We supply machine builders, and they keep asking for an arm they can build into their own cells, working next to people without a fence. I want a six-axis collaborative robot arm: 10 kg payload, 1000 mm from shoulder axis to wrist axis, 2 m/s at the tool, repeatable to about ±0.05 mm. We expect 1,000 a year. It's a mid-priced product: cost matters, but a cheap feel or early failures would lose us the customers.

It works two shifts a day in ordinary factories, 0 to 45 °C, IP54. It must be able to hold full load at full stretch with no time limit, and stay put if the power goes. Base and tool should each turn a full turn either way, with no cables along the outside to snag. Upright it has to fit under 1.6 m, and the foot on a 240 mm square plate (the cable plug may overhang). Keep it under 48 kg so two people can lift it in. If a joint dies, the customer should swap it on site and have his taught points back to within a millimetre.

Fixed interfaces: four M10 floor bolts on a 180 mm circle, plus two 8 mm pins on that circle, opposite each other and 10° round from a pair of bolts. Tool face to ISO 9409-1-50-4-M6. At the tool, an M12 connector with 24 V at 1.5 A, three digital inputs, three outputs and two analogue inputs. The cabinet isn't your job: it gives 48 V, about 350 W on average, EtherCAT and a two-channel stop. The machine builders will need ISO 10218-1.

**Design reasoning**

**What a level arm asks of each axis**

The worst steady case is the arm stretched out level with 10 kg. The tool face sits 180 mm beyond the wrist axis, so the payload's lever at the shoulder is 1.18 m: 10 x 9.81 x 1.18 = 116 N m. The moving links weigh about 22 kg, centred 0.5 to 0.6 m out, and add 110 to 130 N m. J2 therefore holds 225 to 245 N m. J3 holds about 105: 69 from the payload at 0.7 m, the rest from some 8 kg of forearm and wrist. J5 carries 18 N m of payload at 0.18 m. J1 stands upright and sees only acceleration.

**Six axes in three castings**

One option is six separate joint housings joined by tubes. That means six castings, six covers and six sets of drive boards. I put two joints at right angles into one L-shaped housing instead, with crossing axes. Three modules then make the arm: shoulder (J1, J2), elbow (J3, J4) and wrist (J5, J6). Each shares one cavity and one set of boards.

The axes stack up to 262 + 480 + 520 + 180 = 1442 mm upright, and 480 + 520 gives the 1000 mm reach.

**An upper arm at the side, a forearm that curves**

An upper arm in the centre plane would have to fork round the shoulder barrel, which is nearly 200 mm long, and would cover its access lid. A beam on one side needs one hub at each end. The price is torsion: 27.6 kg x 9.81 x 0.145 m = 39 N m, which shears the beam's 7.5 mm walls by only 39,000 / (2 x 3700 x 7.5) = 0.7 MPa.

A straight forearm with the wrist hung on its side would put J6 some 84 mm off the J4 axis, so every turn of J4 would swing the load. The forearm therefore starts on the J4 axis and curves out to hold the wrist from one side, which keeps J4 and J6 in line. It curves toward the upper arm's side, so J3 can't fold flat and is limited to ±153°.

Folded right back, the wrist would leave about 20 mm between tool end and forearm, which can trap a hand, and only a few millimetres over the tool connector's dust cap. J5 is therefore limited to ±120°, stopping distance included, by a safety-rated limit in the controller. Seen along the J5 axis, the tool end's nearest edge then stays 108.5 sin 60° - 42 cos 60° = 73 mm from the forearm's centre line, 39 mm outside its edge. A plug whose cable bends 150 mm out from the J6 axis stays 145 sin 60° - 150 cos 60° = 51 mm away, 11 mm outside the edge.

**Gears, motors and what they leave over**

A planetary reducer with 3 arcminutes of play would lose 1 mm at 1.18 m. Strain-wave gears avoid that and leave a hollow centre. All six run at 101:1, in sizes 32, 25 and 17.

- J1 and J2: 156 N m rated, 420 peak. The motor takes 40 A at peak and 29 A without a pause, so it holds 420 x 29/40 = 304 N m, above J2's 245. The remaining 175 N m brings about 24 kg m² of arm and payload, and some 7 of the motor's own rotor through the gear, to 100°/s in about 0.3 s.
- J3 and J4: 85 rated, 200 peak, and 200 x 17/26 = 131 N m without a pause against J3's 105. J4 sees about 18 N m with the wrist bent.
- J5 and J6: 30 rated, 69 peak, against J5's 18.

J2 and J3 exceed their gears' life rating at full stretch. Larger gears would cure that, but they would use up the mass allowance, and a heavier elbow hangs on J2. So it stays open: life falls with the cube of the torque, to (156/245)³ = 26 % at J2 and 53 % at J3.

Spring-applied brakes sit on the motor shafts. The shoulder's 5 N m becomes 505 N m at the joint, twice the load; the elbow's 2.5 becomes 252 and the wrist's 0.8 becomes 81.

One crossed-roller bearing carries each output. I estimate that a brake stop at full stretch tilts J1 with 460 N m and J2 with 420, against 490 allowed, and J3 with 215 against 220. For J1 and J3 that's too close for an estimate to show.

**Getting cables through joints that turn twice round**

A slip ring for power and EtherCAT would be one more wearing part, and ±360° doesn't need it. Each joint has a steel cable tube through its motor and gear, with a bore of 22, 17 or 15 mm. The harness is loose strands, tied only at the boards, so the twist spreads: 360° over about 350 mm at J1 and 280 mm at J6. The tube turns with the output and also carries its angle to an encoder at the rear.

**Castings, turned parts and covers**

Housings, upper arm, forearm and base are A356-T6, gravity die-cast and then machined. The cavities of all but the base widen behind their openings, so they need sand cores, which rules out pressure die casting. A permanent mould suits 1,000 a year. Housing walls are 8, 7 and 5.5 mm.

Motor housings are turned from 6061, so that stator, front bearing and gear share one axis. Motor shafts are 42CrMo4, hardened under the seals; cable tubes are stainless. The module covers and round caps are moulded PC-ABS, with sponge seals that need little screw force.

Links bolt to the outputs with eight screws each: M8, M6 and M4. The brakes load them most: at a friction of 0.15, J2's needs 505 / (0.03 x 0.15 x 8) = 14.0 kN per screw; the elbow's need 9.1 kN and the wrist's 4.0. Class 8.8 has nothing in hand at M6 and M4, so class 10.9 must be specified. At J2 and the elbow, bare heads would then press the cast links with at least 200 MPa, about the yield strength of A356-T6, so hardened washers must be added and the spot faces widened to suit.

A polished stainless band covers each joint gap. It leaves 0.5 mm to the moving link, too narrow for a finger, and carries a lip seal.

Gears, motors, brakes, encoders, bearings and connectors are bought.

**Boards and heat**

Each module's power and control boards stand on a 4 mm aluminium spreader, screwed to two ledges in the housing. Thermal pads lead the bridges' heat into the casting. All cable sockets face the cover, so the boards are plugged in last. The tool end has its own board for the customer's signals.

**Building it, and changing a joint**

The cable tube is pressed into the gear's output ring before the gear meets the motor. A hollow anvil can then back the ring, and no press force crosses the rollers. Each joint is finished on the bench as a cartridge and goes into its housing from outside. Modules and links are then joined one by one while the harness is threaded through. The link screws of J2, J3 and J5 go in from behind the round caps, those of J4 through an oval hatch, J1's from under the base and J6's from the open tool end.

Two unevenly spaced dowels clock each cartridge in its housing, and one clocks its link. The joint's zero is set in a fixture on those dowels and stays in the encoder. From one end of their play to the other, J2's link dowel and pilot together shift the tool by (0.03 + 0.04)/30 x 1180 = 2.8 mm at full stretch, and the housing dowels add (0.02 + 0.03)/121 x 1180 = 0.5 mm.

Dowels alone would thus miss the 1 mm asked for after a swap. So the arm is delivered with a zeroing seat: a steel plate with a 31.5 g6 plug and a 6 g6 pin, which fit the recess and the dowel hole of the tool face. It is bolted down in the cell, at least 600 mm from the J1 axis. The bare tool flange is set on it at installation and again after a swap, and the difference in joint angles corrects the new joint's zero. The plug has at most 0.05 mm of play in the recess, or 0.05/600 x 1180 = 0.1 mm at full stretch.

**Check against the brief**

- Payload 10 kg at 1000 mm: within the motors' lasting torque at every axis, but above the gears' life rating at J2 and J3, with the payload's centre at the tool face.
- Holding at full stretch without limit: the motors' lasting current covers it, with 304 N m against 245 at J2 and 131 against 105 at J3. That they stay cool enough isn't shown; winding and board temperatures at 45 °C are to be tested.
- Speed 2 m/s: met; J1 or J2 alone gives 1.75 rad/s x 1.18 m = 2.06 m/s at full stretch.
- Repeatability ±0.05 mm: to be tested. One step of the 19-bit output encoder is 0.014 mm at full stretch.
- Base and tool a full turn either way: met, ±360°. The harness's twisting life is to be tested.
- No outside cables: met on the arm itself.
- Holding without power: met, by at least twice the load.
- Height 1442 mm against 1600, foot 210 mm against 240, mass 43 kg against 48: met.
- Floor and tool interfaces: met, with four 11 mm holes and two 8 mm pin seats on 180 mm, and four M6 on 50 mm round a 31.5 H7 recess.
- Tool signals and supply: provided for on the tool board, through ten of the connector's twelve pins; to be tested.
- Joint swap within 1 mm: to be tested. If the old and the new joint sit at opposite ends of the play in dowels and pilot, J1 or J2 shifts the tool by up to 3.3 mm at full stretch, and the fixture's error comes on top. Turning the parts against the same side of their dowels before tightening takes up most of it, and the zeroing seat corrects the rest to 0.1 mm. That leaves 0.9 mm for the new encoder's error along its travel, the tilt of the joint's faces and the give of the gears; whether they stay within it is what the test must show.
- IP54, 350 W average, cold starts at 0 °C and ISO 10218-1: to be tested.
- Two-shift life: open; it hangs on the duty of the J2 and J3 gears.
- No fence: contact forces have to be measured, and the speed near people set by them.
- EtherCAT and two-channel stop: wired to all three modules; the stop's safety level has to be worked out.
- Mid-range cost: not costed; quotes are needed.

**Weak spots**

- A duty that stays at full stretch shortens the life of the J2 and J3 gears. The buyer must still say how long that is; larger gears are the cure.
- J3's bearing has only 2 % in hand in a brake stop, and J1's 6 %. Both stops must be calculated in full, and the bearings enlarged if they fall short.
- There are no hard stops; travel limits are the controller's. Those of all six axes must be safety-rated, as J5's is, or stops added.
- A hand can still be caught between tool end and forearm as J5 nears its limit, so the contact sensing, from motor current, must cover it; the force on a hand caught just short of the limit is to be tested.
- The J5 limit costs the folded-back poses, and its safety rating has to be proved together with the cabinet.
- The zeroing seat, on which the joint swap depends, is specified above but not yet drawn in the model.

design.py (build123d, millimetres) builds the pieces and their assembly, and ends with product, the parts list, where each made piece names the folder of its shop programs. Its other words: bodies: what moves as one, the first standing still; joins: how the copies of a body hold; joints: a tree, each at 0 in the pose drawn; couples: gears, screws, belts and cables; cables: drawn only; order: each copy with the way it comes from, and how far; show: about six seconds of the product at work; stands: false if it is held, hung or bolted down; mounted: what a wall, door or bench holds; yearly: how many are made in a year; spec: the ratings, loads, sizes and flows of such a product; drives: what moves each axis; tools: tool points with their payload; unit: two parts of one bought reducer or screw. Part 1 of 3:

FILE: design.py
"""Six-axis collaborative arm for 10 kg at 1000 mm: three two-joint modules, a side-mounted upper arm and a curved forearm."""

import functools
import math
from bisect import bisect
from itertools import accumulate

from build123d import *


# ---------------------------------------------------------------- axes
J2_HEIGHT, UPPER_ARM, FOREARM, TOOL_REACH = 262, 480, 520, 180
POSE = {"J1": -21, "J2": 43.3, "J3": -98.8, "J4": 0, "J5": -83.5, "J6": 0}  # degrees from upright
TRAVEL = {"J1": 360, "J2": 135, "J3": 153, "J4": 360, "J5": 120, "J6": 360}  # each way; J5 stops before the tool end swings over the forearm
RATIO = 101

# ---------------------------------------------------------------- modules
# A module's barrel lies along Y with its output toward -Y; its leg runs along +X.
# A joint's own Z points out of the housing's face.
MODULE_SIZES = {  # shoulder, elbow, wrist
    "name": ("Shoulder", "Elbow", "Wrist"),
    # housing
    "band_r": (73, 57, 42),
    "band_w": (12, 11, 8),
    "face": (94, 74, 64),  # barrel's output face from the leg's axis
    "leg": (160, 128, 100),  # leg's output face from the barrel's axis
    "crown_r": (85, 65, 48),
    "crown_y": (0, 4, 4),
    "blend": (18, 15, 18),
    "wall": (8, 7, 5.5),
    "ring_depth": (22, 17, 15),  # bolt rings behind the faces
    "pilot_r": (56, 42.5, 31),
    # slanted cover
    "slant": (28, 29, 30),
    "slant_y": (48, 42, 31),  # where the slanted face crosses the barrel's axis
    "back_y": (100, 86, 74),
    "back_r": (61, 46, 34),
    "back_shift": (4, 4, 4),
    "cover_bulge": (3, 2.5, 2),
    # hub and cap of the link on the barrel
    "hub_r": (66, 50, 38),
    "cap_r": (62, 47.5, 36),
    "cap_seat": (87, 72, 57),
    "cap_h": (12, 9, 7),
    "web": (10, 8, 6),
    # strain-wave gear
    "gear_size": (32, 25, 17),
    "flange_t": (4, 4, 3),  # motor housing's flange
    "gear_flange_r": (69, 53.5, 39.5),
    "gear_r": (56.5, 43, 31.5),
    "spline_r": (50, 38, 26),
    "spline_w": (18, 14, 10),
    "pitch_r": (41, 32, 22),
    "race_r": (46, 35, 25.5),
    "race_w": (16, 13, 10),
    "output_r": (40, 30, 22),
    "output_z": (50, 42, 34),
    "flange_bolts": ((12, 6, 25), (10, 5, 20), (8, 4, 16)),  # count, thread, length
    "flange_bolt_r": (62.5, 48, 35.5),
    "link_bolts": ((8, 8, 20), (8, 6, 16), (8, 4, 12)),
    "link_bolt_r": (30, 23, 17),
    "dowel": ((6, 12), (5, 10), (3, 8)),
    "flange_dowel": ((6, 16), (5, 16), (3, 12)),
    # Reinforced output bearings: rollers of 6, 4.5 and 2.5 mm on circles of 92, 70 and 51 bear 40, 23 and 9 kN at rest, or 1840, 800 and 230 N m of tilt.
    # The worst tilt is a brake stop at full stretch: 460 N m at J1, 420 at J2 and 215 at J3.
    "tilt": (490, 220, 60),  # allowed in motion, N m
    # motor
    "can_r": (54, 41, 30.5),
    "stator_r": (47, 34, 25),
    "stator_length": (40, 34, 22),  # over the end windings
    "end_winding": (6, 4.5, 3.5),
    "rotor_r": (28.5, 21, 16.5),
    "bearing": (("6807", 35, 47, 7), ("6806", 30, 42, 7), ("6705", 25, 32, 4)),
    "shaft_bore_r": (14, 11.5, 9.5),
    "plate_screw": ((3, 16), (3, 16), (2.5, 12)),
    "motor_lead": (6, 4.5, 3.5),
    # brake, encoders and cable tube
    "brake_r": (40, 31, 25),
    "brake_w": (16, 12, 10.5),
    "brake_screw": ((4, 35), (3, 30), (2.5, 30)),
    "brake_screw_r": (36, 27.5, 22),
    "encoder_r": (32, 24.5, 19.5),
    "tube_bearing": (("6705", 25, 32, 4), ("6704", 20, 27, 4), ("6703", 17, 23, 4)),
    "tube_bore_r": (11, 8.5, 7.5),
    "tube_flange_r": (17, 14, 11.5),
    # drive set
    "ledge_y": (26, 23, 13),  # the two ledges that carry the heat spreader
    "ledge_r": (65, 46, 34),  # to their screws
    "ledge_w": (18, 18, 14),
    "board_r": (46, 46, 35),
    "plug_r": (39.5, 39.5, 31),  # to the power sockets
    "supply_angle": (134, 134, 128),
    "plug_h": (24, 24, 17),  # a power plug in its socket
    "pad": (((36, 14), 30), ((36, 14), 30), ((22, 9), 23)),  # size and middle of the pad under each bridge
    "power_wire": (4, 2.8, 2.8),  # the pair that feeds the module
    # ratings. Stretched out level with 10 kg, J2 carries 226 N m and J3 105: over the gears' life rating, within what motors and bridges give
    "torque": ((156, 420), (85, 200), (30, 69)),  # rated and peak, N m
    "speed": (100, 150, 180),
    "watts": (750, 500, 200),
    "brake_torque": (5, 2.5, 0.8),  # at the motor: three times what the load sends back through the gear, and under the gear's momentary peak, twice the repeated one
    "gear_grams": ((1400, 660, 15, 360, 130, 440), (670, 290, 8, 145, 78, 180), (320, 110, 3, 47, 38, 50)),  # outer and output ring, seal, splines, cam
    "motor_grams": ((1150, 310), (520, 105), (160, 29)),
    "brake_grams": (520, 230, 120),
}
LEG_SHORTFALL = 1  # of the leg's flanks against the barrel's
LEAD_IN, CAST_FILLET, DRAFT = 0.5, 4, 2  # all castings are A356, heat-treated to T6 before they are machined
SLIP, BOND, BEARING_FIT, PRESS, PILOT_PLAY = 0.02, 0.01, 0.005, 0.01, 0.08  # on the radius
GAP = 0.5  # between a band and the link that turns beside it
BAND_T = 2
BAND_LIP, BAND_REBATE = 0.8, 2.5  # the seat of the seal in that gap
SEAL_W, SEAL_T = 4, 3.5
SPLINE_Z, BEARING_Z = 1, -4.5
SPLINE_GAP = 0.5  # under the circular spline: the gear seats on its flange only
SPRING_GAP, SPRING_T, SPRING_WAVES, FLAT_DEPTH = 1.5, 0.4, 3, 0.7
RETAINER, RETAINER_GROOVE = (0.8, 1.6), (0.9, 0.5)  # the ring before the front bearing, and its groove: along the shaft and across it
RETAINER_MOUTH = 12  # degrees
DOWEL_PLAY, DOWEL_ROOM, DOWEL_SLOT = 0.03, 0.4, 1  # over a dowel's diameter: where it clocks a hub or lies in a slot, where it only passes, and along the slot
PILOT_DEPTH, TUBE_FLANGE_T, GROMMET_T = 2, 2.5, 1.5
ENCODER_ROOM, ENCODER_FLOOR = 8, 5
FLOAT = 0.8  # end play of the brake disc and of the tube in its bearing
MOTOR_LEAD_ANGLE, BRAKE_LEAD_ANGLE = 90, 270
PROBE_D, PROBE_LENGTH, PROBE_DEPTH = 1.2, 3.5, 2.7  # the winding's thermistor
DRIVE_SHIFT, LEDGE_T, LEDGE_STOCK = 3, 10, 1.5  # the drive set lies toward the low side of the mouth
SPREADER_T, SPREADER_W, BOARD_GAP, PAD_SQUEEZE = 4, 40, 4, 0.5
TONGUE_Y, TONGUE_END, TIE_X, TIE_BAND = 15, -25, -21.5, (2.5, 1)
PILLAR_R, PILLAR_STUD, STANDOFF_D, STACK_GAP = 22, 6, 4.2, 20
BUS_CABLE, STOP_CABLE, ENCODER_CABLE, BRAKE_LEAD, THERMISTOR_LEAD, STRAND_GAP = 3.5, 2.5, 2.5, 2, 1.2, 0.2
BOARD_T, BOARD_SCREW_HOLE, CONTROL_R = 1.6, 2.7, 28
HEADER_AT, HEADER_SIZE, HEADER_SOCKET_H, HEADER_PINS = (21, 0), (3.4, 20.3), 4.4, 3
STOP_PLUG_ANGLE, THERMISTOR_PLUG_ANGLE, BRAKE_PLUG_ANGLE = 168, 55, -39
BUS_PLUG, ENCODER_PLUG = (0, 23.5), (-22.5, -5.5)  # on the control board
SHELL, GASKET, GASKET_FREE, GASKET_W = 2.5, 1, 1.5, 4.5  # the gaskets are squeezed by a third
COVER_SCREW_ANGLES, COVER_SCREW_INSET, COVER_SEAT, COVER_FOOT_R, LUG_R, LUG_DEPTH = (0, 180), 7.5, 2, 3, 4.5, 12
COVER_THREAD = 7
CAP_SCREW_INSET, CAP_SEAL_INSET, CAP_RIM = 4, 9, 7
CORD, CORD_SQUEEZE, GROOVE_W, GROOVE_DEPTH = 2, 0.7, 2.6, 2.3  # the caps' sponge rings

# ---------------------------------------------------------------- base
BASE_R, BASE_SHOULDER = 105, (102, 40)
BASE_FLANK = ((89, 56), (78.5, 75))
FOOT_BOLT_R, FOOT_HOLE, FOOT_PAD, FOOT_SPOT = 90, 11, 14, 22  # four M10 floor bolts on ISO 7089 washers
FOOT_PIN, FOOT_PIN_DEPTH, FOOT_PIN_ANGLE, FOOT_SLOT = 8, 8, 55, 10  # an 8 H7 hole and, opposite, a slot for the stand's two ISO 2338 pins
RECESS_R, RECESS_FLARE = 13, 38
BASE_RING, BASE_WALL, BASE_RIB, BASE_POCKET = (62, 70), 8, 32, 43
BASE_PLATE_Z, BASE_PLATE_T, BASE_SCREW_R = 5, 2, 66
SOCKET_Z, SOCKET_SEAT, SOCKET_FLAT, SOCKET_BORE, SOCKET_SCREWS = 22, 100, 30, 22, 30

# ---------------------------------------------------------------- links
# Rows: x along the link, outer y, inner y, half height, fullness (2 is an ellipse).
UPPER_ARM_ROWS = [(0, -180, -109, 64, 3.8), (80, -182, -108, 63, 3.8), (160, -181, -101, 58, 3.8), (260, -173, -93, 53, 3.8),
                  (340, -161, -89, 49, 3.8), (415, -148, -87, 47, 3.8), (480, -143, -87, 47, 3.8)]
FOREARM_ROWS = [(137, -57, 57, 57, 2), (150, -59, 57, 57, 2), (180, -81, 57, 57, 2.2), (215, -107, 57, 55, 2.5), (260, -127, 30, 47, 2.8),
                (320, -135, -15, 39, 3.2), (400, -133, -40, 34, 3.4), (475, -121, -48, 33, 3.4), (520, -118, -50, 33, 3.4)]
FOREARM_HOLLOW = [(183, 78), (208, 30), (234, -19), (268, -53), (320, -70), (400, -76), (470, -75), (540, -76)]  # the face toward the wrist
LINK_WALL, LINK_BLEND, FOREARM_EDGE, HOLLOW_CROWN = 7.5, 12, 6, 5
HARNESS_WAY = (22, 9)  # width and height of the way from a beam into its hub
HATCH_AT, HATCH_SLANT, HATCH_SIZE, HATCH_T, HATCH_SCREW = (217.2, 2.4), 28, (48, 41), 3, 35.5
HATCH_WINDOW, HATCH_THREAD, HATCH_SPACER = (40, 30), 5, 4.5

# ---------------------------------------------------------------- tool end
TOOL_R, TOOL_TAPER, TOOL_BORE_R, TOOL_LID, TOOL_SCREW_R, TOOL_SCREW_ANGLE = 51, 18, 38, 10, 44.5, -22.5
TOOL_SEAM = (0.7, 0.4)  # width and depth of the line behind the taper
REGISTER_R, REGISTER_H, RECESS_BORE_R, TOOL_BOLT_R = 31.5, 6, 15.75, 25  # ISO 9409-1-50-4-M6
TOOL_THREAD, TOOL_BOLT_THREAD, TOOL_DOWEL, TOOL_DOWEL_DEPTH = 9, 10, (0, -TOOL_BOLT_R), 7
TOOL_COUNTERBORE = (8, 4.5)
TOOL_SPIGOT, TOOL_CORD, TOOL_GROOVE = 3, 1.5, (2, 1.15)  # the O-ring is squeezed by 23 %
PORT_Z, PORT_SEAT, PORT = 53, 49.5, (12, 1, 18)  # thread, pitch and spot face of the socket
LAMP = (8, 0.75, 12)  # and of the status light, opposite it
LID_DOWEL, LID_DOWEL_ANGLE = (4, 10), 22.5
TOOL_BOARD_R, TOOL_BOARD_HOLE_R, TOOL_BOARD_SCREW_R, TOOL_BOARD_THREAD, TOOL_SPACER, TOOL_BOARD_ANGLES = 36, 7, 30, 5.3, 6, (45, 112, 225, 315)
TOOL_TIE, TOOL_TIE_SIZE, TOOL_TIE_HOLE = (-20, 3), (7, 5.6), 3.2

# ---------------------------------------------------------------- standard screws: pitch, clearance hole, head, key
THREADS = {2: (0.4, 2.4, 3.8, 1.5), 2.5: (0.45, 2.9, 4.5, 2), 3: (0.5, 3.4, 5.5, 2.5), 4: (0.7, 4.5, 7, 3), 5: (0.8, 5.5, 8.5, 4),
           6: (1, 6.6, 10, 5), 8: (1.25, 9, 13, 6)}
SUNK_HEAD = 6.72  # ISO 10642 M3


class Module:
    """One column of MODULE_SIZES, and the levels and places that follow from it."""

    def __init__(self, column):
        self.__dict__.update({key: row[column] for key, row in MODULE_SIZES.items()})
        self.flange_r = self.band_r - BAND_T
        self.journal_r, self.bearing_r, self.bearing_w = self.bearing[1] / 2, self.bearing[2] / 2, self.bearing[3]
        self.nose_r, self.rotor_seat_r = self.journal_r - 0.5, self.journal_r + 1.25
        self.groove_r = self.journal_r - RETAINER_GROOVE[1]
        self.wall_z = BEARING_Z - self.bearing_w
        self.stator_z = self.wall_z - 1
        self.stator_end = self.stator_z - self.stator_length
        self.stack_z, self.stack_end = self.stator_z - self.end_winding, self.stator_end + self.end_winding
        self.rear_bearing_z = self.stator_end - 1
        self.can_end = self.rear_bearing_z - 2
        self.brake_z = self.rear_bearing_z - self.bearing_w - 3
        self.plate_end = self.brake_z - 1
        self.brake_end = self.brake_z - self.brake_w
        self.floor_z = self.brake_end - ENCODER_ROOM
        self.end = self.floor_z - ENCODER_FLOOR
        self.wave_z = self.flange_t - 1
        self.wave_top = SPLINE_Z + self.spline_w - 2
        self.race_z = self.output_z - self.race_w
        self.tube_seat_r = self.tube_bearing[1] / 2
        self.tube_r = self.tube_seat_r + 0.5
        self.tip_r, self.tip_z = self.nose_r - 1, self.race_z - FLOAT
        self.inner_seal_z = self.race_z - 1.5
        self.tube_bearing_z = self.floor_z - self.tube_bearing[3]
        self.ring_foot = self.floor_z + FLOAT
        self.harness_w = 2 * self.power_wire + BUS_CABLE + STOP_CABLE + 4 * STRAND_GAP
        self.lead_r = (self.can_r + self.stator_r) / 2
        self.probe_r = self.lead_r - self.motor_lead / 2
        self.probe_hole, self.probe_z = polar(self.probe_r, MOTOR_LEAD_ANGLE), self.stator_end + PROBE_DEPTH - PROBE_LENGTH
        self.reader_r = self.encoder_r - 4
        self.web_z = self.output_z + self.web
        self.skirt_z = self.band_w + GAP
        self.skirt_r = self.gear_flange_r + 0.5
        self.heads_z = self.band_w + self.flange_bolts[1] + 1.5
        self.pocket_r = self.gear_r + 2.5
        self.drive = Plane((-DRIVE_SHIFT, self.ledge_y, 0), x_dir=(1, 0, 0), z_dir=(0, 1, 0)).location
        self.ledge_holes = circle(self.ledge_r, 2, 90)
        self.leg_face = Plane((self.leg, 0, 0), x_dir=(0, 1, 0), z_dir=(1, 0, 0)).location
        self.barrel_face = Plane((0, -self.face, 0), x_dir=(-1, 0, 0), z_dir=(0, -1, 0)).location
        # The barrel is an ellipsoid, so the slanted mouth is an ellipse.
        self.barrel_half = (self.face + self.crown_y) / math.sqrt(1 - (self.band_r / self.crown_r) ** 2)
        c, s = math.cos(math.radians(self.slant)), math.sin(math.radians(self.slant))
        off = (self.slant_y - self.crown_y) / self.barrel_half
        square = (c / self.crown_r) ** 2 + (s / self.barrel_half) ** 2
        shift = -s * off / self.barrel_half / square
        size = 1 - off ** 2 + square * shift ** 2
        self.mouth_size = (math.sqrt(size / square), self.crown_r * math.sqrt(size))
        self.mouth = Plane((shift * c, self.slant_y + shift * s, 0), x_dir=(c, s, 0), z_dir=(-s, c, 0)).location
        self.cover_screws = [(round((self.mouth_size[0] - COVER_SCREW_INSET) * math.cos(math.radians(a)), 1),
                              round((self.mouth_size[1] - COVER_SCREW_INSET) * math.sin(math.radians(a)), 1)) for a in COVER_SCREW_ANGLES]
        self.flange_holes = circle(self.flange_bolt_r, self.flange_bolts[0])
        self.keeper_holes = circle(self.flange_bolt_r, 2, 180 / self.flange_bolts[0])
        self.flange_pins = [polar(self.flange_bolt_r, -180 / self.flange_bolts[0]), polar(self.flange_bolt_r, 180 - 540 / self.flange_bolts[0])]  # uneven: one way only
        self.pin_z = self.band_w - 1 - self.flange_dowel[1]
        self.slot_angle = 180 - 360 / self.flange_bolts[0]  # of the line through both dowels
        self.link_holes = circle(self.link_bolt_r, self.link_bolts[0], 180 / self.link_bolts[0])
        self.dowel_hole = (self.link_bolt_r, 0)
        self.plate_holes = circle(self.lead_r, 4, 45)
        self.brake_holes = circle(self.brake_screw_r, 3)
        self.reader_holes = circle(self.reader_r, 2)
        self.reader_plug = polar(self.reader_r, BRAKE_LEAD_ANGLE)
        self.cap_holes = circle(self.cap_r - CAP_SCREW_INSET, 2, 90)
        # Sockets on the power board; each has its twin across the X axis.
        self.supply_plug, self.motor_plug = polar(self.plug_r, self.supply_angle), polar(self.plug_r, 90)
        self.stop_plug, self.thermistor_plug, self.brake_plug = (polar(self.board_r - 4.5, a) for a in (STOP_PLUG_ANGLE, THERMISTOR_PLUG_ANGLE, BRAKE_PLUG_ANGLE))


def polar(r, angle):
    return r * math.cos(math.radians(angle)), r * math.sin(math.radians(angle))


def circle(r, count, start=0):
    return [polar(r, start + k * 360 / count) for k in range(count)]


SHOULDER, ELBOW, WRIST = MODULES = [Module(column) for column in range(3)]
PILLARS = circle(PILLAR_R, 4, 45)
POWER_Z = SPREADER_T + BOARD_GAP
CONTROL_Z = POWER_Z + BOARD_T + STACK_GAP
BASE_FACE = Plane((0, 0, J2_HEIGHT - SHOULDER.leg), x_dir=(1, 0, 0), z_dir=(0, 0, -1)).location
FOOT_HOLES, BASE_PLATE_HOLES = circle(FOOT_BOLT_R, 4, 45), circle(BASE_SCREW_R, 4, 45)
FOOT_PINS = circle(FOOT_BOLT_R, 2, FOOT_PIN_ANGLE)
SOCKET_FACE = Plane((SOCKET_SEAT, 0, SOCKET_Z), x_dir=(0, 1, 0), z_dir=(1, 0, 0)).location
SOCKET_HOLES = circle(SOCKET_SCREWS / 2, 2)
UPPER_HUBS = [(SHOULDER, SHOULDER.barrel_face), (ELBOW, Pos(UPPER_ARM, 0, 0) * ELBOW.barrel_face)]
WRIST_HUB = Pos(FOREARM, 0, 0) * WRIST.barrel_face
HATCH_FACE = Pos(*HATCH_AT) * Rot(0, 0, HATCH_SLANT) * Plane.YZ.location
HATCH_HOLES = circle(HATCH_SCREW, 2, 90)
TOOL_FACE_Z = TOOL_REACH - WRIST.leg
TOOL_LID_Z = TOOL_FACE_Z - REGISTER_H - TOOL_LID
TOOL_SEAM_Z = WRIST.skirt_z + TOOL_TAPER + 2
TOOL_SCREWS, TOOL_BOLTS = circle(TOOL_SCREW_R, 4, TOOL_SCREW_ANGLE), circle(TOOL_BOLT_R, 4, 45)
TOOL_BOARD_HOLES = [polar(TOOL_BOARD_SCREW_R, a) for a in TOOL_BOARD_ANGLES]
LID_PIN = polar(TOOL_SCREW_R, LID_DOWEL_ANGLE)
TOOL_BOARD_Z = WRIST.web_z + TOOL_SPACER
PORT_FACE = Plane((0, PORT_SEAT, PORT_Z), x_dir=(1, 0, 0), z_dir=(0, 1, 0)).location
LAMP_FACE = Rot(0, 0, 180) * PORT_FACE
TOOL_PLUGS = {"supply": (-15.5, 14), "bus": (-25, 14), "port": (0, 21), "lamp": (0, -27)}  # the mouths of the tool board's sockets
TOOL_TIE_HOLES = [(TOOL_TIE[0] + side * (TOOL_TIE_SIZE[0] + TIE_BAND[1]) / 2, TOOL_TIE[1]) for side in (-1, 1)]


# ================================================================ features
def chamfered(profile):
    """The points of a half section; a third number chamfers that corner."""
    points = []
    for before, (r, z, *size), after in zip(profile[-1:] + profile, profile, profile[1:] + profile[:1]):
        for other in (before, after) if size else ():
            step = size[0] / math.dist((r, z), other[:2])
            points.append((r + (other[0] - r) * step, z + (other[1] - z) * step))
        if not size:
            points.append((r, z))
    return points


def half_section(profile):
    with BuildSketch(Plane.XZ) as sketch:
        with BuildLine():
            Polyline(chamfered(profile), close=True)
        make_face()
    return sketch.sketch


def turned(profile):
    with BuildPart() as part:
        revolve(half_section(profile), Axis.Z)
    return part.part


def ring(inner, outer, bottom, top):
    return [(inner, bottom), (outer, bottom), (outer, top), (inner, top)]


def holes(points, diameter, start, end, place=Location(), mode=Mode.SUBTRACT):
    """Round holes along Z of place, between two levels."""
    with Locations(*[place * Pos(x, y, (start + end) / 2) for x, y in points]):
        Cylinder(diameter / 2, abs(end - start), mode=mode)


def posts(points, diameter, start, end, place=Location()):
    holes(points, diameter, start, end, place, Mode.ADD)


def tap_drill(size):
    return round(size - THREADS[size][0], 2 if size < 3 else 1)


def drill_depth(size, depth):
    return depth + 2 * THREADS[size][0]


def tapped(points, size, start, depth, place=Location()):
    """Blind threads; a negative depth runs toward -Z."""
    holes(points, size, start, start + depth, place)
    holes(points, tap_drill(size), start, start + math.copysign(drill_depth(size, abs(depth)), depth), place)


def reamed(points, size, start, depth, place=Location()):
    """Blind holes for pins; the drill goes a little deeper than the reamer."""
    holes(points, size, start, start + depth, place)
    holes(points, round(size - 0.2, 1), start, start + depth + math.copysign(0.6, depth), place)


def countersunk(points, face, thickness, place=Location()):
    """Holes for M3 countersunk screws that enter at face; a negative thickness runs toward -Z."""
    way, r = math.copysign(1, thickness), THREADS[3][1] / 2
    sink = turned([(0, face), (SUNK_HEAD / 2, face), (r, face + way * (SUNK_HEAD / 2 - r)), (r, face + thickness), (0, face + thickness)])
    with Locations(*[place * Pos(x, y) for x, y in points]):
        add(sink, mode=Mode.SUBTRACT)


def block(x, y, z, place=Location(), mode=Mode.ADD):
    with Locations(place * Pos(sum(x) / 2, sum(y) / 2, sum(z) / 2)):
        Box(abs(x[1] - x[0]), abs(y[1] - y[0]), abs(z[1] - z[0]), mode=mode)


def flat_bore(m, bottom, top, play):
    """A bore that is keyed to the flat of the motor shaft; a negative play is a press fit."""
    with BuildSketch(Plane.XY.offset(bottom)) as sketch:
        Circle(m.nose_r + play)
        split(bisect_by=Plane.YZ.offset(m.nose_r - FLAT_DEPTH + SLIP), keep=Keep.BOTTOM)
    extrude(sketch.sketch, top - bottom, dir=(0, 0, 1), mode=Mode.SUBTRACT)


def oval(size, less=0, place=Location()):
    return Face(Wire([Edge.make_ellipse(size[0] - less, size[1] - less)])).moved(place)


def section(x, y0, y1, height, fullness):
    """A link's outline across X: a superellipse whose broad sides are crowned, which gives them draft."""
    power = lambda v: math.copysign(abs(v) ** (2 / fullness), v)
    crown = 0.09 * (fullness - 2)
    fine = [Vector(x, (y0 + y1) / 2 + (y1 - y0) / 2 * power(math.sin(t)) * (1 - crown * power(math.cos(t)) ** 2), height * power(math.cos(t)))
            for t in (k * math.pi / 200 for k in range(401))]
    run = [0, *accumulate((b - a).length for a, b in zip(fine, fine[1:]))]
    spots = [(bisect(run, s) - 1, s) for s in (run[-1] * k / 24 for k in range(24))]
    points = [fine[i] + (fine[i + 1] - fine[i]) * ((s - run[i]) / (run[i + 1] - run[i])) for i, s in spots]
    return Face(Wire([Edge.make_spline(points, periodic=True, parameters=list(range(25)))]))


def sections(rows, wall=0, count=21, more=()):
    """Outlines at even steps and at any more places, on curves through the rows that never overshoot them; with a wall, those of the room inside."""
    rates = [[(v - u) / (b[0] - a[0]) for u, v in zip(a, b)] for a, b in zip(rows, rows[1:])]
    slopes = [rates[0], *([2 * p * q / (p + q) if p * q > 0 else 0 for p, q in zip(a, b)] for a, b in zip(rates, rates[1:])), rates[-1]]
    rows = [(x, y0 + wall * math.hypot(1, s[1]), y1 - wall, height - wall, n) for (x, y0, y1, height, n), s in zip(rows, slopes)]
    outlines = []
    for x in sorted([*more, *(rows[0][0] + (rows[-1][0] - rows[0][0]) * i / (count - 1) for i in range(count))]):
        k = min(bisect([row[0] for row in rows], x), len(rows) - 1) - 1
        h = rows[k + 1][0] - rows[k][0]
        t = (x - rows[k][0]) / h
        outlines.append(section(*[(1 + 2 * t) * (1 - t) ** 2 * a + t * (1 - t) ** 2 * h * p + t * t * (3 - 2 * t) * b + t * t * (t - 1) * h * q
                                  for a, b, p, q in zip(rows[k], rows[k + 1], slopes[k], slopes[k + 1])]))
    return outlines


# ================================================================ module housing and cover
def barrel_section(m, wall=0, stock=0):
    """Half the barrel; with a wall, the room inside it, less the bolt ring behind its face."""
    bore_r, ring_end, start = m.pilot_r - stock, m.ring_depth - m.face, m.face + (stock + 1 if wall else 0)
    with BuildSketch(Plane.YZ) as sketch:
        with Locations((m.crown_y, 0)):
            Ellipse(m.barrel_half - wall, m.crown_r - wall)
        with Locations((-start, 0)):
            Rectangle(start + m.back_y + 20, m.crown_r + 1, align=(Align.MIN, Align.MIN), mode=Mode.INTERSECT)
        if wall:
            root = (ring_end + 0.6 * (m.crown_r - m.pilot_r), m.crown_r)
            Polygon((-start - 1, bore_r), (ring_end - 0.6 * stock, bore_r), root, (-start - 1, m.crown_r), align=None, mode=Mode.SUBTRACT)
            fillet(sketch.vertices().sort_by_distance((*root, 0))[0], CAST_FILLET)
    return sketch.sketch.rotate(Axis.Y, -60)


def leg_sections(m, stock=0, wall=0):
    """The leg is round at its face, and widens to the barrel's flanks."""
    outlines = []
    for k in range(7):
        x = m.leg * (1 - k / 6)
        flare = (m.crown_r - m.band_r - LEG_SHORTFALL) * max(0, (k - 1) / 5) ** 2
        points = [Vector(x + (stock if k == 0 else 0), y * (m.band_r - wall), z * (m.band_r - wall + flare)) for y, z in circle(1, 24, 20)]
        outlines.append(Face(Wire([Edge.make_spline(points, periodic=True, parameters=list(range(25)))])))
    return outlines


@functools.cache
def housing_skin(m, stock=0):
    """The barrel and the leg, blended, and cut off at the slanted mouth."""
    with BuildPart() as skin:
        revolve(barrel_section(m), Axis.Y)
        loft(leg_sections(m, stock))
        fillet([e for e in skin.edges().filter_by(GeomType.BSPLINE) if e.bounding_box().max.X < m.crown_r + 1], m.blend)
        if stock:
            posts([(0, 0)], 2 * m.band_r, 0, stock, m.barrel_face)
        split(bisect_by=Plane(m.mouth).offset(stock), keep=Keep.BOTTOM)
    return skin.part


@functools.cache
def housing_room(m, stock=0):
    """The cavity that both joints share: a bolt ring is left behind each face, two lugs at the mouth, and two ledges for the drive set."""
    bore_r, inside_r = m.pilot_r - stock, m.band_r - m.wall
    throat = [(0, stock + 1), (bore_r, stock + 1), (bore_r, stock - m.ring_depth)]
    with BuildPart() as room:
        revolve(barrel_section(m, m.wall, stock), Axis.Y)
        with Locations(m.leg_face * Rot(0, 0, 200)):
            add(turned([*throat, (inside_r, -m.ring_depth - inside_r + m.pilot_r), (inside_r, -m.leg), (0, -m.leg)]))
        holes(m.cover_screws, 2 * LUG_R, -LUG_DEPTH, stock, m.mouth)
        for x, y in m.cover_screws:
            block((0, 2 * LUG_DEPTH), (0.5 - LUG_R, LUG_R - 0.5), (0.5 - LUG_DEPTH, stock), m.mouth * Pos(x, y) * Rot(0, 0, math.degrees(math.atan2(y, x))), Mode.SUBTRACT)
        for turn in (0, 180):
            with BuildSketch(Plane(m.drive * Rot(0, 0, turn)).offset(-LEDGE_T)):
                with Locations((0, m.ledge_r + LEDGE_T)):
                    RectangleRounded(m.ledge_w - 1, 3 * LEDGE_T, CAST_FILLET)
            extrude(amount=LEDGE_T + LEDGE_STOCK, mode=Mode.SUBTRACT)
    return room.part


def flange_thread(m):
    return m.flange_bolts[2] - m.band_w + 2


def make_housing(m):
    """Cast A356, painted white. Each joint's two dowels go into a hole and a slot."""
    with BuildPart() as housing:
        add(housing_skin(m))
        add(housing_room(m), mode=Mode.SUBTRACT)
        for face in (m.leg_face, m.barrel_face):
            with Locations(face):
                add(turned([(0, 0), (m.pilot_r + LEAD_IN, 0), (m.pilot_r - 1, -LEAD_IN - 1), (0, -LEAD_IN - 1)]), mode=Mode.SUBTRACT)
            tapped(m.flange_holes, m.flange_bolts[1], 0, -flange_thread(m), face)
            reamed(m.flange_pins[:1], m.flange_dowel[0] + 0.02, 0, m.pin_z - 1, face)
            with BuildSketch(Plane(face)):
                with Locations(m.flange_pins[1]):
                    SlotOverall(m.flange_dowel[0] + DOWEL_SLOT, m.flange_dowel[0] + DOWEL_PLAY, m.slot_angle)
            extrude(amount=m.pin_z - 1, mode=Mode.SUBTRACT)
        with BuildSketch(Plane(m.drive)):
            SlotCenterToCenter(2 * m.ledge_r, m.ledge_w, 90)
        extrude(amount=m.slant_y, mode=Mode.SUBTRACT)
        tapped(m.ledge_holes, 3, 0, -COVER_THREAD, m.drive)
        holes(m.cover_screws, 2 * COVER_FOOT_R + 0.2, 0, -1, m.mouth)
        tapped(m.cover_screws, 3, -1, -COVER_THREAD, m.mouth)
    return housing.part


def cover_sections(m, wall=0):
    """Rim, waist and back of the cover, in the frame of the mouth."""
    back = m.mouth.inverse() * Pos(-m.back_shift, m.back_y - wall, 0) * Rot(-90, 0, 0)
    waist = Pos(back.position / 2 + Vector(-m.cover_bulge / 2, 0, GASKET / 2)) * Rot(0, m.slant / 2, 0)
    a, b = m.mouth_size
    less = 1.12 * wall
    return [oval((a - 0.3, b - 0.1), less, Pos(0, 0, GASKET)),
            oval(((a + m.back_r) / 2 + m.cover_bulge / 3, (b + m.back_r) / 2 + m.cover_bulge), less, waist),
            oval((m.back_r + 0.1, m.back_r), 0.4 * wall, back)], back


@functools.cache
def cover_skin(m, wall=0):
    outlines, back = cover_sections(m, wall)
    with BuildPart() as skin:
        loft(outlines)
        fillet(skin.faces().filter_by(GeomType.PLANE).sort_by(Axis.Z)[-1].edges(), 4 - wall)
        if not wall:
            with Locations(back):
                add(turned([(0, 1), (m.back_r - 5, 1), (m.back_r - 8, -0.5), (0, -0.5)]), mode=Mode.SUBTRACT)
    return skin.part


def cover_recesses(m):
    seat = GASKET + COVER_SEAT
    return [Pos(x, y) * turned([(0, seat), (3.1, seat), (3.1 + 0.015 * m.back_y, m.back_y), (0, m.back_y)]) for x, y in m.cover_screws]


@functools.cache
def cover_room(m):
    """The inside of the cover, less a boss round each screw."""
    with BuildPart() as room:
        add(cover_skin(m, SHELL))
        with Locations(*m.cover_screws):
            add(turned([(0, 0), (5.6, 0), (5.6 + 0.015 * m.back_y, m.back_y), (0, m.back_y)]), mode=Mode.SUBTRACT)
    return Compound([room.solids().sort_by(SortBy.VOLUME)[-1]])


def make_cover(m):
    """Moulded shell; its two feet locate it and limit the squeeze of the gasket."""
    with BuildPart() as cover:
        add(cover_skin(m))
        add(cover_room(m), mode=Mode.SUBTRACT)
        posts(m.cover_screws, 2 * COVER_FOOT_R, -1, GASKET)
        add(cover_recesses(m), mode=Mode.SUBTRACT)
        holes(m.cover_screws, THREADS[3][1], -1, GASKET + COVER_SEAT)
    return cover.part


def make_cover_gasket(m):
    with BuildPart() as gasket:
        with BuildSketch():
            Ellipse(m.mouth_size[0] - 0.4, m.mouth_size[1] - 0.4)
            Ellipse(m.mouth_size[0] - GASKET_W, m.mouth_size[1] - GASKET_W, mode=Mode.SUBTRACT)
            with Locations(*m.cover_screws):
                Circle(COVER_FOOT_R + 3.3)
                Circle(COVER_FOOT_R + 0.1, mode=Mode.SUBTRACT)
        extrude(amount=GASKET_FREE)
    return gasket.part


def band_profile(m):
    bore_r, seat_r, floor = m.flange_r + SLIP, m.band_r - BAND_LIP, m.band_w - BAND_REBATE
    return [(bore_r, 0, LEAD_IN), (m.band_r, 0, 0.3), (m.band_r, m.band_w, 0.2), (seat_r, m.band_w, 0.3), (seat_r, floor), (bore_r, floor)]


def make_band(m):
    """Polished ring over the flanges of motor and gear; it carries the seal of the joint's gap."""
    with BuildPart() as band:
        revolve(half_section(band_profile(m)), Axis.Z)
    return band.part


# ================================================================ joint: made pieces
def motor_housing_profile(m):
    seal_r, lip_r, floor = m.journal_r + SEAL_T, m.journal_r + SEAL_T - 1, SPLINE_Z - SPLINE_GAP
    return [(m.spline_r + BEARING_FIT, m.flange_t, LEAD_IN), (m.flange_r, m.flange_t, LEAD_IN), (m.flange_r, 0, 0.3), (m.pilot_r - PILOT_PLAY, 0),
            (m.pilot_r - PILOT_PLAY, -8), (m.can_r, -8 - m.pilot_r + m.can_r), (m.can_r, m.can_end, LEAD_IN), (m.stator_r + SLIP, m.can_end, LEAD_IN),
            (m.stator_r + SLIP, m.stator_z), (m.stator_r - 1.5, m.stator_z), (m.stator_r - 1.5, m.wall_z), (m.bearing_r + BOND, m.wall_z, LEAD_IN),
            (m.bearing_r + BOND, BEARING_Z), (lip_r, BEARING_Z), (lip_r, SPLINE_Z - SEAL_W), (seal_r, SPLINE_Z - SEAL_W), (seal_r, floor, LEAD_IN),
            (m.spline_r + BEARING_FIT, floor)]


def plate_thread(m):
    return m.plate_screw[1] - (m.can_end - m.plate_end) + 1


def lead_slot(m):
    """Width of the slot for the motor lead, and the level of its floor."""
    return m.motor_lead + 1.5, m.stator_end + 4


def make_motor_housing(m):
    """Carries stator, front bearing, shaft seal and gear on one axis: the cam runs within 0.015 of the circular spline's centre."""
    width, floor = lead_slot(m)
    with BuildPart() as housing:
        revolve(half_section(motor_housing_profile(m)), Axis.Z)
        holes(m.flange_holes, THREADS[m.flange_bolts[1]][1], 0, m.flange_t)
        holes(m.flange_pins, m.flange_dowel[0] + DOWEL_ROOM, 0, m.flange_t)
        countersunk(m.keeper_holes, 0, m.flange_t)
        tapped(m.plate_holes, m.plate_screw[0], m.can_end, plate_thread(m))
        block((m.stator_r - 2, m.can_r + 1), (-width / 2, width / 2), (m.can_end, floor), Rot(0, 0, MOTOR_LEAD_ANGLE), Mode.SUBTRACT)
    return housing.part


def rear_plate_profile(m):
    floor = m.rear_bearing_z - m.bearing_w - SPRING_GAP
    return [(m.bearing_r + SLIP / 2, m.rear_bearing_z, LEAD_IN), (m.stator_r - SLIP, m.rear_bearing_z, LEAD_IN), (m.stator_r - SLIP, m.can_end), (m.can_r, m.can_end, 0.3),
            (m.can_r, m.plate_end, 0.3), (m.brake_r + SLIP, m.plate_end, 0.3), (m.brake_r + SLIP, m.brake_z), (m.journal_r + 1, m.brake_z),
            (m.journal_r + 1, floor), (m.bearing_r + SLIP / 2, floor)]


def lead_notch(m):
    """The hole for the motor lead, and the mouth through which it is pushed in from the rim."""
    return lead_slot(m)[0], max(m.motor_lead, 4.5)


def make_rear_plate(m):
    """Closes the motor and centres the brake; the rear bearing slides in it, on its wave spring."""
    width, mouth = lead_notch(m)
    with BuildPart() as plate:
        revolve(half_section(rear_plate_profile(m)), Axis.Z)
        holes(m.plate_holes, THREADS[m.plate_screw[0]][1], m.plate_end, m.rear_bearing_z)
        holes(m.brake_holes, m.brake_screw[0], m.brake_z, m.rear_bearing_z)
        holes([polar(m.lead_r, MOTOR_LEAD_ANGLE)], width, m.plate_end, m.rear_bearing_z)
        block((m.lead_r, m.can_r + 1), (-mouth / 2, mouth / 2), (m.plate_end, m.rear_bearing_z), Rot(0, 0, MOTOR_LEAD_ANGLE), Mode.SUBTRACT)
    return plate.part


def shaft_profile(m):
    seat_r, end = m.journal_r + BEARING_FIT, m.brake_end - 2.2
    return [(m.shaft_bore_r, m.tip_z, 0.3), (m.tip_r, m.tip_z, LEAD_IN), (m.tip_r, m.wave_top), (m.nose_r, m.wave_top, LEAD_IN), (m.nose_r, m.wave_z),
            (seat_r, m.wave_z, 0.3), (seat_r, m.wall_z), (m.rotor_seat_r, m.wall_z), (m.rotor_seat_r + 1.5, m.wall_z - 1.5), (m.rotor_seat_r + 1.5, m.stack_z),
            (m.rotor_seat_r, m.stack_z), (m.rotor_seat_r, m.rear_bearing_z, 0.3), (seat_r, m.rear_bearing_z), (seat_r, m.brake_z, 0.3), (m.nose_r, m.brake_z),
            (m.nose_r, end, LEAD_IN), (m.shaft_bore_r, end, 0.3)]


def shaft_flats(m):
    return [(m.wave_z, m.wave_top), (m.brake_end - 2.2, m.brake_z)]


def make_motor_shaft(m):
    """Hollow; it runs right through the gear's grease, hardened under a seal at either side. One flat drives the wave generator, the other the brake disc and the encoder ring."""
    with BuildPart() as shaft:
        revolve(half_section(shaft_profile(m)), Axis.Z)
        revolve(half_section(ring(m.groove_r, m.journal_r + 1, BEARING_Z, BEARING_Z + RETAINER_GROOVE[0])), Axis.Z, mode=Mode.SUBTRACT)
        for span in shaft_flats(m):
            block((m.nose_r - FLAT_DEPTH, m.journal_r), (-m.nose_r, m.nose_r), span, mode=Mode.SUBTRACT)
    return shaft.part


def tube_profile(m):
    top, land_r, journal_r = m.output_z + TUBE_FLANGE_T, m.shaft_bore_r + PRESS, m.tube_seat_r - PRESS
    return [(m.tube_bore_r, top, 0.3), (m.tube_flange_r, top, LEAD_IN), (m.tube_flange_r, m.output_z), (land_r, m.output_z), (land_r, m.race_z + 2),
            (m.tube_r, m.race_z), (m.tube_r, m.ring_foot, 0.3), (journal_r, m.ring_foot), (journal_r, m.end, 0.3), (m.tube_bore_r, m.end, 0.3)]


def make_cable_tube(m):
    """Turns with the output and brings its angle to the rear, where it slides in its bearing. Its three seats are ground to IT6."""
    with BuildPart() as tube:
        revolve(half_section(tube_profile(m)), Axis.Z)
    return tube.part


def encoder_cup_profile(m):
    seat_r = m.tube_bearing[2] / 2 - BEARING_FIT
    return [(m.encoder_r, m.brake_end, 0.3), (m.brake_r, m.brake_end, 0.3), (m.brake_r, m.end, 0.3), (seat_r - 1, m.end, 0.3),
            (seat_r - 1, m.tube_bearing_z), (seat_r, m.tube_bearing_z), (seat_r, m.floor_z, LEAD_IN), (m.encoder_r, m.floor_z)]


READER_BORE, READER_WINDOW = (4.2, 2), 5.5


def make_encoder_cup(m):
    """Covers the encoders; carries their reader and the tube's bearing, which is shut in between the cup's lip and the tube's shoulder."""
    with BuildPart() as cup:
        revolve(half_section(encoder_cup_profile(m)), Axis.Z)
        holes(m.brake_holes, THREADS[m.brake_screw[0]][1], m.end, m.brake_end)
        holes(m.reader_holes, THREADS[2][1], m.end, m.floor_z)
        holes(m.reader_holes, READER_BORE[0], m.end, m.end + READER_BORE[1])
        holes([m.reader_plug], READER_WINDOW, m.end, m.floor_z)
    return cup.part


# ================================================================ joint: bought units
def make_bearing_housing(m):
    """Flanged outer ring of the gear's crossed-roller bearing."""
    top = m.output_z - 3.5
    with BuildPart() as outer:
        revolve(half_section([(m.spline_r, m.flange_t), (m.gear_flange_r, m.flange_t), (m.gear_flange_r, m.band_w, LEAD_IN), (m.gear_r, m.band_w), (m.gear_r, top, 1),
                              (m.race_r + 0.03, top), (m.race_r + 0.03, m.race_z - 0.05), (m.pitch_r + 2, m.race_z - 0.05), (m.pitch_r + 2, SPLINE_Z + m.spline_w),
                              (m.spline_r, SPLINE_Z + m.spline_w)]), Axis.Z)
        holes(m.flange_holes, THREADS[m.flange_bolts[1]][1], m.flange_t, m.band_w)
        holes(m.keeper_holes, 3, m.flange_t, m.band_w)
        holes(m.flange_pins, m.flange_dowel[0], m.flange_t, m.band_w - 1)
    return outer.part


def make_output_ring(m):
    """Inner ring of the crossed-roller bearing: the joint's output flange."""
    with BuildPart() as inner:
        revolve(half_section([(m.shaft_bore_r, m.race_z), (m.race_r, m.race_z), (m.race_r, m.output_z - 6), (m.output_r, m.output_z - 6),
                              (m.output_r, m.output_z, LEAD_IN), (m.shaft_bore_r, m.output_z, LEAD_IN)]), Axis.Z)
        holes(m.link_holes, m.link_bolts[1], m.race_z + 1, m.output_z)
        holes([m.dowel_hole], m.dowel[0], m.output_z - m.dowel[1] / 2, m.output_z)
    return inner.part


def make_output_seal(m):
    """Its lip presses on the output ring."""
    r, case_r, z = m.output_r, m.race_r + 0.1, m.output_z - 3.5
    return turned([(r + 0.6, z), (case_r, z, 0.3), (case_r, z - 2.2), (case_r - 0.9, z - 2.2), (case_r - 0.9, z - 0.8), (r + 1.2, z - 0.8), (r + 1, z - 2.1), (r + 0.2, z - 2.1), (r - 0.3, z - 1.5)])


def make_circular_spline(m):
    return turned([(m.pitch_r + 0.1, SPLINE_Z), (m.spline_r, SPLINE_Z, LEAD_IN), (m.spline_r, SPLINE_Z + m.spline_w), (m.pitch_r + 0.1, SPLINE_Z + m.spline_w)])


def make_flexspline(m):
    """Its boss holds the inner seal."""
    floor, seat_r, mouth = m.race_z - 2.5, m.tip_r + SEAL_T, m.inner_seal_z - SEAL_W
    return turned([(m.pitch_r - 1, m.wave_z - 1), (m.pitch_r, m.wave_z - 1), (m.pitch_r, floor + 1, 1), (m.link_bolt_r, floor + 1), (m.link_bolt_r, m.race_z),
                   (m.tip_r + 1.5, m.race_z), (m.tip_r + 1.5, m.inner_seal_z), (seat_r, m.inner_seal_z), (seat_r, mouth, 0.3), (seat_r + 2, mouth), (seat_r + 2, floor),
                   (m.pitch_r - 1, floor, 0.6)])


def make_wave_generator(m):
    """Cam with its flexible bearing."""
    rim = m.pitch_r - 1.05  # the cam is oval and the splines have teeth
    with BuildPart() as cam:
        revolve(half_section([(0, m.wave_z), (rim, m.wave_z, LEAD_IN), (rim, m.wave_top, LEAD_IN), (rim - 4, m.wave_top), (rim - 4, m.wave_top - 1),
                              (m.nose_r + 3, m.wave_top - 1), (m.nose_r + 3, m.wave_top), (0, m.wave_top)]), Axis.Z)
        flat_bore(m, m.wave_z, m.wave_top, -PRESS)
    return cam.part


def make_stator(m):
    """Laminations with potted end windings; the lead's boss keys it in the housing."""
    bore_r, (width, floor) = m.rotor_r + 0.5, lead_slot(m)
    with BuildPart() as stator:
        revolve(half_section([(bore_r + 1.5, m.stator_z, 1), (m.stator_r, m.stator_z, 0.3), (m.stator_r, m.stator_end, 0.3), (bore_r + 1.5, m.stator_end, 1),
                              (bore_r + 1.5, m.stack_end), (bore_r, m.stack_end), (bore_r, m.stack_z), (bore_r + 1.5, m.stack_z)]), Axis.Z)
        block((m.stator_r - 1, m.can_r - 0.5), (0.2 - width / 2, width / 2 - 0.2), (m.stator_end, floor - 0.5), Rot(0, 0, MOTOR_LEAD_ANGLE))
        holes([m.probe_hole], PROBE_D + 0.1, m.stator_end, m.stator_end + PROBE_DEPTH)
    return stator.part

def make_thermistor():
    """Bonded into the potting of the end winding, beside the motor's lead."""
    return turned([(0, 0), (PROBE_D / 2, 0), (PROBE_D / 2, PROBE_LENGTH, 0.2), (0, PROBE_LENGTH)])


def make_rotor(m):
    """Ten magnets on a steel ring."""
    with BuildPart() as rotor:
        revolve(half_section(ring(m.rotor_seat_r + SLIP, m.rotor_r, m.stack_end, m.stack_z)), Axis.Z)
        with Locations((0, 0, (m.stack_z + m.stack_end) / 2)), PolarLocations(m.rotor_r, 10):
            Box(2, 1, m.stack_z - m.stack_end, mode=Mode.SUBTRACT)
    return rotor.part


def ball_track(bearing, r):
    _, bore, outside, width = bearing
    return [(r, 0.3 * width), (r - 0.05 * (outside - bore), width / 2), (r, 0.7 * width)]  # a row of balls in a round groove


def make_inner_ring(bearing):
    _, bore, outside, width = bearing
    land_r = bore / 2 + 0.16 * (outside - bore)
    return turned([(bore / 2, 0), (land_r, 0), *ball_track(bearing, land_r), (land_r, width), (bore / 2, width)])


def make_outer_ring(bearing):
    """With its balls and shields."""
    _, bore, outside, width = bearing
    shield_r, land_r = bore / 2 + 0.16 * (outside - bore) + 0.03, outside / 2 - 0.16 * (outside - bore)
    return turned([(shield_r, 0.3), (land_r, 0.3), (land_r, 0), (outside / 2, 0), (outside / 2, width), (land_r, width), (land_r, width - 0.3), (shield_r, width - 0.3),
                   *reversed(ball_track(bearing, shield_r))])


def make_wave_spring(m):
    """Narrow, to bear on the outer ring only; a little higher than its gap."""
    rise = (SPRING_GAP + 0.2 - SPRING_T) / 2
    wave = lambda r: Edge.make_spline([Vector(*polar(r, a), rise * (1 - math.cos(math.radians(SPRING_WAVES * a))) - 0.1) for a in range(0, 360, 10)], periodic=True)
    with BuildPart() as spring:
        add(Solid.extrude(Face.make_surface_from_curves(wave(m.bearing_r - 1.8), wave(m.bearing_r - 0.2)), (0, 0, SPRING_T)))
    return spring.part


def make_retaining_ring(m):
    """Open, with no ears; it bears on the front bearing's inner ring only."""
    with BuildPart() as retainer:
        revolve(half_section(ring(m.groove_r, m.groove_r + RETAINER[1], 0, RETAINER[0])), Axis.Z, 360 - RETAINER_MOUTH)
    return retainer.part


def make_shaft_seal(r):
    """For a shaft of radius r; its open side, toward +Z, faces the grease."""
    lip_r, case_r = r - 0.2, r + SEAL_T + 0.15
    return turned([(r + 0.6, 0), (case_r, 0, 0.4), (case_r, SEAL_W), (case_r - 1, SEAL_W), (case_r - 1, 1.2), (r + 1.3, 1.2),
                   (r + 1.3, SEAL_W - 0.5), (r + 0.4, SEAL_W - 0.5), (lip_r, SEAL_W - 1.3)])


def make_gap_seal(m):
    """Sits in the band; its lip leans outward, and presses on the link's machined face."""
    inner, outer, foot = m.flange_r - 0.2, m.band_r - BAND_LIP + 0.05, m.band_w - BAND_REBATE
    return turned([(inner, foot), (outer, foot, 0.2), (outer, foot + 1.4), (inner + 0.5, foot + 1.4), (outer - 0.1, m.skirt_z - 0.1), (outer - 0.4, m.skirt_z + 0.2), (inner, foot + 1.7)])


def make_brake(m):
    """Coil body, armature and pressure plate; the friction disc runs in the slot between the last two."""
    bore_r, slot_r = m.nose_r + 1.8, m.encoder_r - 0.5
    with BuildPart() as brake:
        revolve(half_section([(bore_r, m.brake_z), (m.brake_r, m.brake_z, 0.3), (m.brake_r, m.brake_end), (m.encoder_r - SLIP, m.brake_end),
                              (m.encoder_r - SLIP, m.brake_end - 1.5, 0.3), (m.encoder_r - 1.5, m.brake_end - 1.5), (m.encoder_r - 1.5, m.brake_end), (bore_r, m.brake_end),
                              (bore_r, m.brake_end + 1.5), (slot_r, m.brake_end + 1.5), (slot_r, m.brake_end + 3.7), (bore_r, m.brake_end + 3.7)]), Axis.Z)
        holes(m.brake_holes, THREADS[m.brake_screw[0]][1], m.brake_end, m.brake_z)
        block((m.brake_r - 1, m.brake_r + 3.5), (-2.5, 2.5), (m.brake_z - 5.5, m.brake_z - 1.5), Rot(0, 0, BRAKE_LEAD_ANGLE))
    return brake.part


def make_brake_disc(m):
    """Slides on the shaft's flat, free at both ends of its hub: the armature pushes it onto the pressure plate."""
    hub_r, low, high = m.nose_r + 1.5, m.brake_end + 0.5 + FLOAT, m.brake_z - FLOAT
    with BuildPart() as disc:
        revolve(half_section([(0, low), (hub_r, low), (hub_r, m.brake_end + 1.6), (m.encoder_r - 1, m.brake_end + 1.6),
                              (m.encoder_r - 1, m.brake_end + 3.6), (hub_r, m.brake_end + 3.6), (hub_r, high), (0, high)]), Axis.Z)
        flat_bore(m, m.brake_end, m.brake_z, SLIP)
    return disc.part


# Both encoder rings have steel hubs, bored to IT6, and are pressed on by them with a sleeve that stops on the brake's rear face, where the cup seats too: their 0.5 air gap holds within 0.1.
def make_motor_encoder_ring(m):
    """Dished, so that its track lies round the output's, in one plane."""
    z, track_r = m.brake_end, m.nose_r + 2.5
    with BuildPart() as disc:
        revolve(half_section([(0, z + 0.5), (m.nose_r + 1.5, z + 0.5), (m.nose_r + 1.5, z - 1.8), (m.encoder_r - 1, z - 1.8), (m.encoder_r - 1, z - 5),
                              (track_r, z - 5), (track_r, z - 2.5), (0, z - 2.5)]), Axis.Z)
        flat_bore(m, z - 3, z + 1, -PRESS)
    return disc.part


def make_output_encoder_ring(m):
    z, hub_r, bore_r = m.brake_end, m.tube_r + 1, m.tube_r - PRESS
    return turned([(bore_r, z - 3, 0.3), (m.nose_r + 2, z - 3), (m.nose_r + 2, z - 5), (hub_r, z - 5), (hub_r, m.ring_foot), (bore_r, m.ring_foot)])


def make_encoder_reader(m):
    """Board with a read head for each track, two threaded feet and a socket."""
    board_z = m.floor_z + 0.9
    with BuildPart() as reader:
        revolve(half_section(ring(m.tube_seat_r + 2, m.encoder_r - 0.5, board_z, board_z + BOARD_T)), Axis.Z)
        posts(m.reader_holes, 4.5, m.floor_z, board_z)
        holes(m.reader_holes, 2, m.floor_z, board_z + BOARD_T)
        posts([m.reader_plug], READER_WINDOW - 0.7, m.end, board_z)
        block((-3, 3), (m.tube_bearing[2] / 2 + 1, m.encoder_r - 2), (board_z - 0.7, board_z))
    return reader.part


def make_grommet(m):
    """Split, and pushed in round the threaded harness: it keeps the strands off the tube's edge, and lets them turn and slide."""
    r, bore_r = m.tube_bore_r + 0.1, m.tube_bore_r - 1
    with BuildPart() as grommet:
        revolve(half_section([(bore_r, GROMMET_T, 0.8), (r + 1.5, GROMMET_T, 0.4), (r + 1.5, 0), (r, 0), (r, -5, 0.3), (bore_r, -5, LEAD_IN)]), Axis.Z)
        block((-0.15, 0.15), (0, r + 2), (-5, GROMMET_T), mode=Mode.SUBTRACT)
    return grommet.part


# ================================================================ drive set and boards
def spreader_plan(m):
    """A bar with a tab for each ledge, and two T-shaped tongues to which the harness is tied."""
    root = -SPREADER_W / 2
    with BuildSketch() as plan:
        RectangleRounded(SPREADER_W, 2 * m.ledge_r - m.ledge_w + 4, 4)
        SlotCenterToCenter(2 * m.ledge_r, m.ledge_w - 0.4, 90)
        with Locations((root, TONGUE_Y), (root, -TONGUE_Y)):
            Rectangle(root - TONGUE_END, m.harness_w, align=(Align.MAX, Align.CENTER))
        with Locations((TONGUE_END, TONGUE_Y), (TONGUE_END, -TONGUE_Y)):
            Rectangle(2, m.harness_w + 2 * TIE_BAND[1], align=(Align.MIN, Align.CENTER))
    return plan.sketch


def make_heat_spreader(m):
    """Carries the drive set, and leads the heat of its bridges into the housing."""
    with BuildPart() as spreader:
        extrude(spreader_plan(m), SPREADER_T)
        holes(PILLARS, STANDOFF_D, 0, SPREADER_T)
        countersunk(m.ledge_holes, SPREADER_T, -SPREADER_T)
    return spreader.part


def make_thermal_pad(m):
    with BuildPart() as pad:
        Box(*m.pad[0], BOARD_GAP + PAD_SQUEEZE, align=(Align.CENTER, Align.CENTER, Align.MIN))
    return pad.part


def make_cable_tie(width, height):
    """Drawn tight round a plate, from z = 0, and the strands on it."""
    band, t = TIE_BAND
    with BuildPart() as tie:
        block((-width / 2 - t, width / 2 + t), (-band / 2, band / 2), (-t, height + t))
        block((-width / 2, width / 2), (-band, band), (0, height), mode=Mode.SUBTRACT)
        block((-2.2, 2.2), (-2.2, 2.2), (height, height + 3.5))
    return tie.part


def make_power_board(m):
    """Two three-phase bridges, two brake switches and the stop circuit; all sockets face the cover."""
    with BuildPart() as board:
        with BuildSketch():
            Circle(m.board_r)
        extrude(amount=BOARD_T)
        holes(PILLARS, BOARD_SCREW_HOLE, 0, BOARD_T)
    return board.part


def make_control_board():
    """One EtherCAT node for both joints of a module; it leaves the power board's sockets free."""
    with BuildPart() as board:
        with BuildSketch():
            Circle(CONTROL_R)
        extrude(amount=BOARD_T)
        holes(PILLARS, BOARD_SCREW_HOLE, 0, BOARD_T)
    return board.part


def make_tool_board():
    """The fourth node: tool supply, three inputs, three outputs, two analogue inputs and the status light. Its sockets face the lid, which carries no wire."""
    with BuildPart() as board:
        with BuildSketch():
            Circle(TOOL_BOARD_R)
            Circle(TOOL_BOARD_HOLE_R, mode=Mode.SUBTRACT)
        extrude(amount=BOARD_T)
        holes(TOOL_BOARD_HOLES, BOARD_SCREW_HOLE, 0, BOARD_T)
        holes(TOOL_TIE_HOLES, TOOL_TIE_HOLE, 0, BOARD_T)
    return board.part


def header_block(less, z, mode=Mode.ADD):
    block(*[((less - size) / 2, (size - less) / 2) for size in HEADER_SIZE], z, mode=mode)


def make_header():
    """On the power board; its pins plug into the control board's socket."""
    with BuildPart() as header:
        header_block(0, (HEADER_SOCKET_H, STACK_GAP))
        header_block(1.6, (HEADER_SOCKET_H - HEADER_PINS, HEADER_SOCKET_H))
    return header.part


def make_header_socket():
    with BuildPart() as socket:
        header_block(0, (0, HEADER_SOCKET_H))
        header_block(1.4, (HEADER_SOCKET_H - HEADER_PINS - 0.3, HEADER_SOCKET_H), Mode.SUBTRACT)
    return socket.part


def make_pillar():
    """M2.5 hexagon pillar, its stud below z = 0."""
    with BuildPart() as pillar:
        with BuildSketch():
            RegularPolygon(2.25, 6, major_radius=False)
        extrude(amount=STACK_GAP)
        posts([(0, 0)], 2.5, -PILLAR_STUD, 0)
        holes([(0, 0)], 2.5, STACK_GAP - 6, STACK_GAP)
    return pillar.part


def make_spacer(bore, outside, length):
    return turned(ring(bore / 2, outside / 2, 0, length))


# ================================================================ hubs of the links
def hub_cone(m, beyond=20):
    """The hub's outside, drawn on past both faces so that the beam can blend into it."""
    taper = (m.band_r - m.hub_r) / (m.cap_seat - m.skirt_z)
    return turned([(0, m.skirt_z - beyond), (m.band_r + taper * beyond, m.skirt_z - beyond), (m.hub_r - taper * beyond, m.cap_seat + beyond), (0, m.cap_seat + beyond)])


def face_hub(m, place, stock):
    holes([(0, 0)], 2 * (m.band_r + LINK_BLEND + 1), m.skirt_z - stock, -20, place)
    holes([(0, 0)], 2 * (m.hub_r + LINK_BLEND + 1), m.cap_seat + stock, m.cap_seat + 30, place)
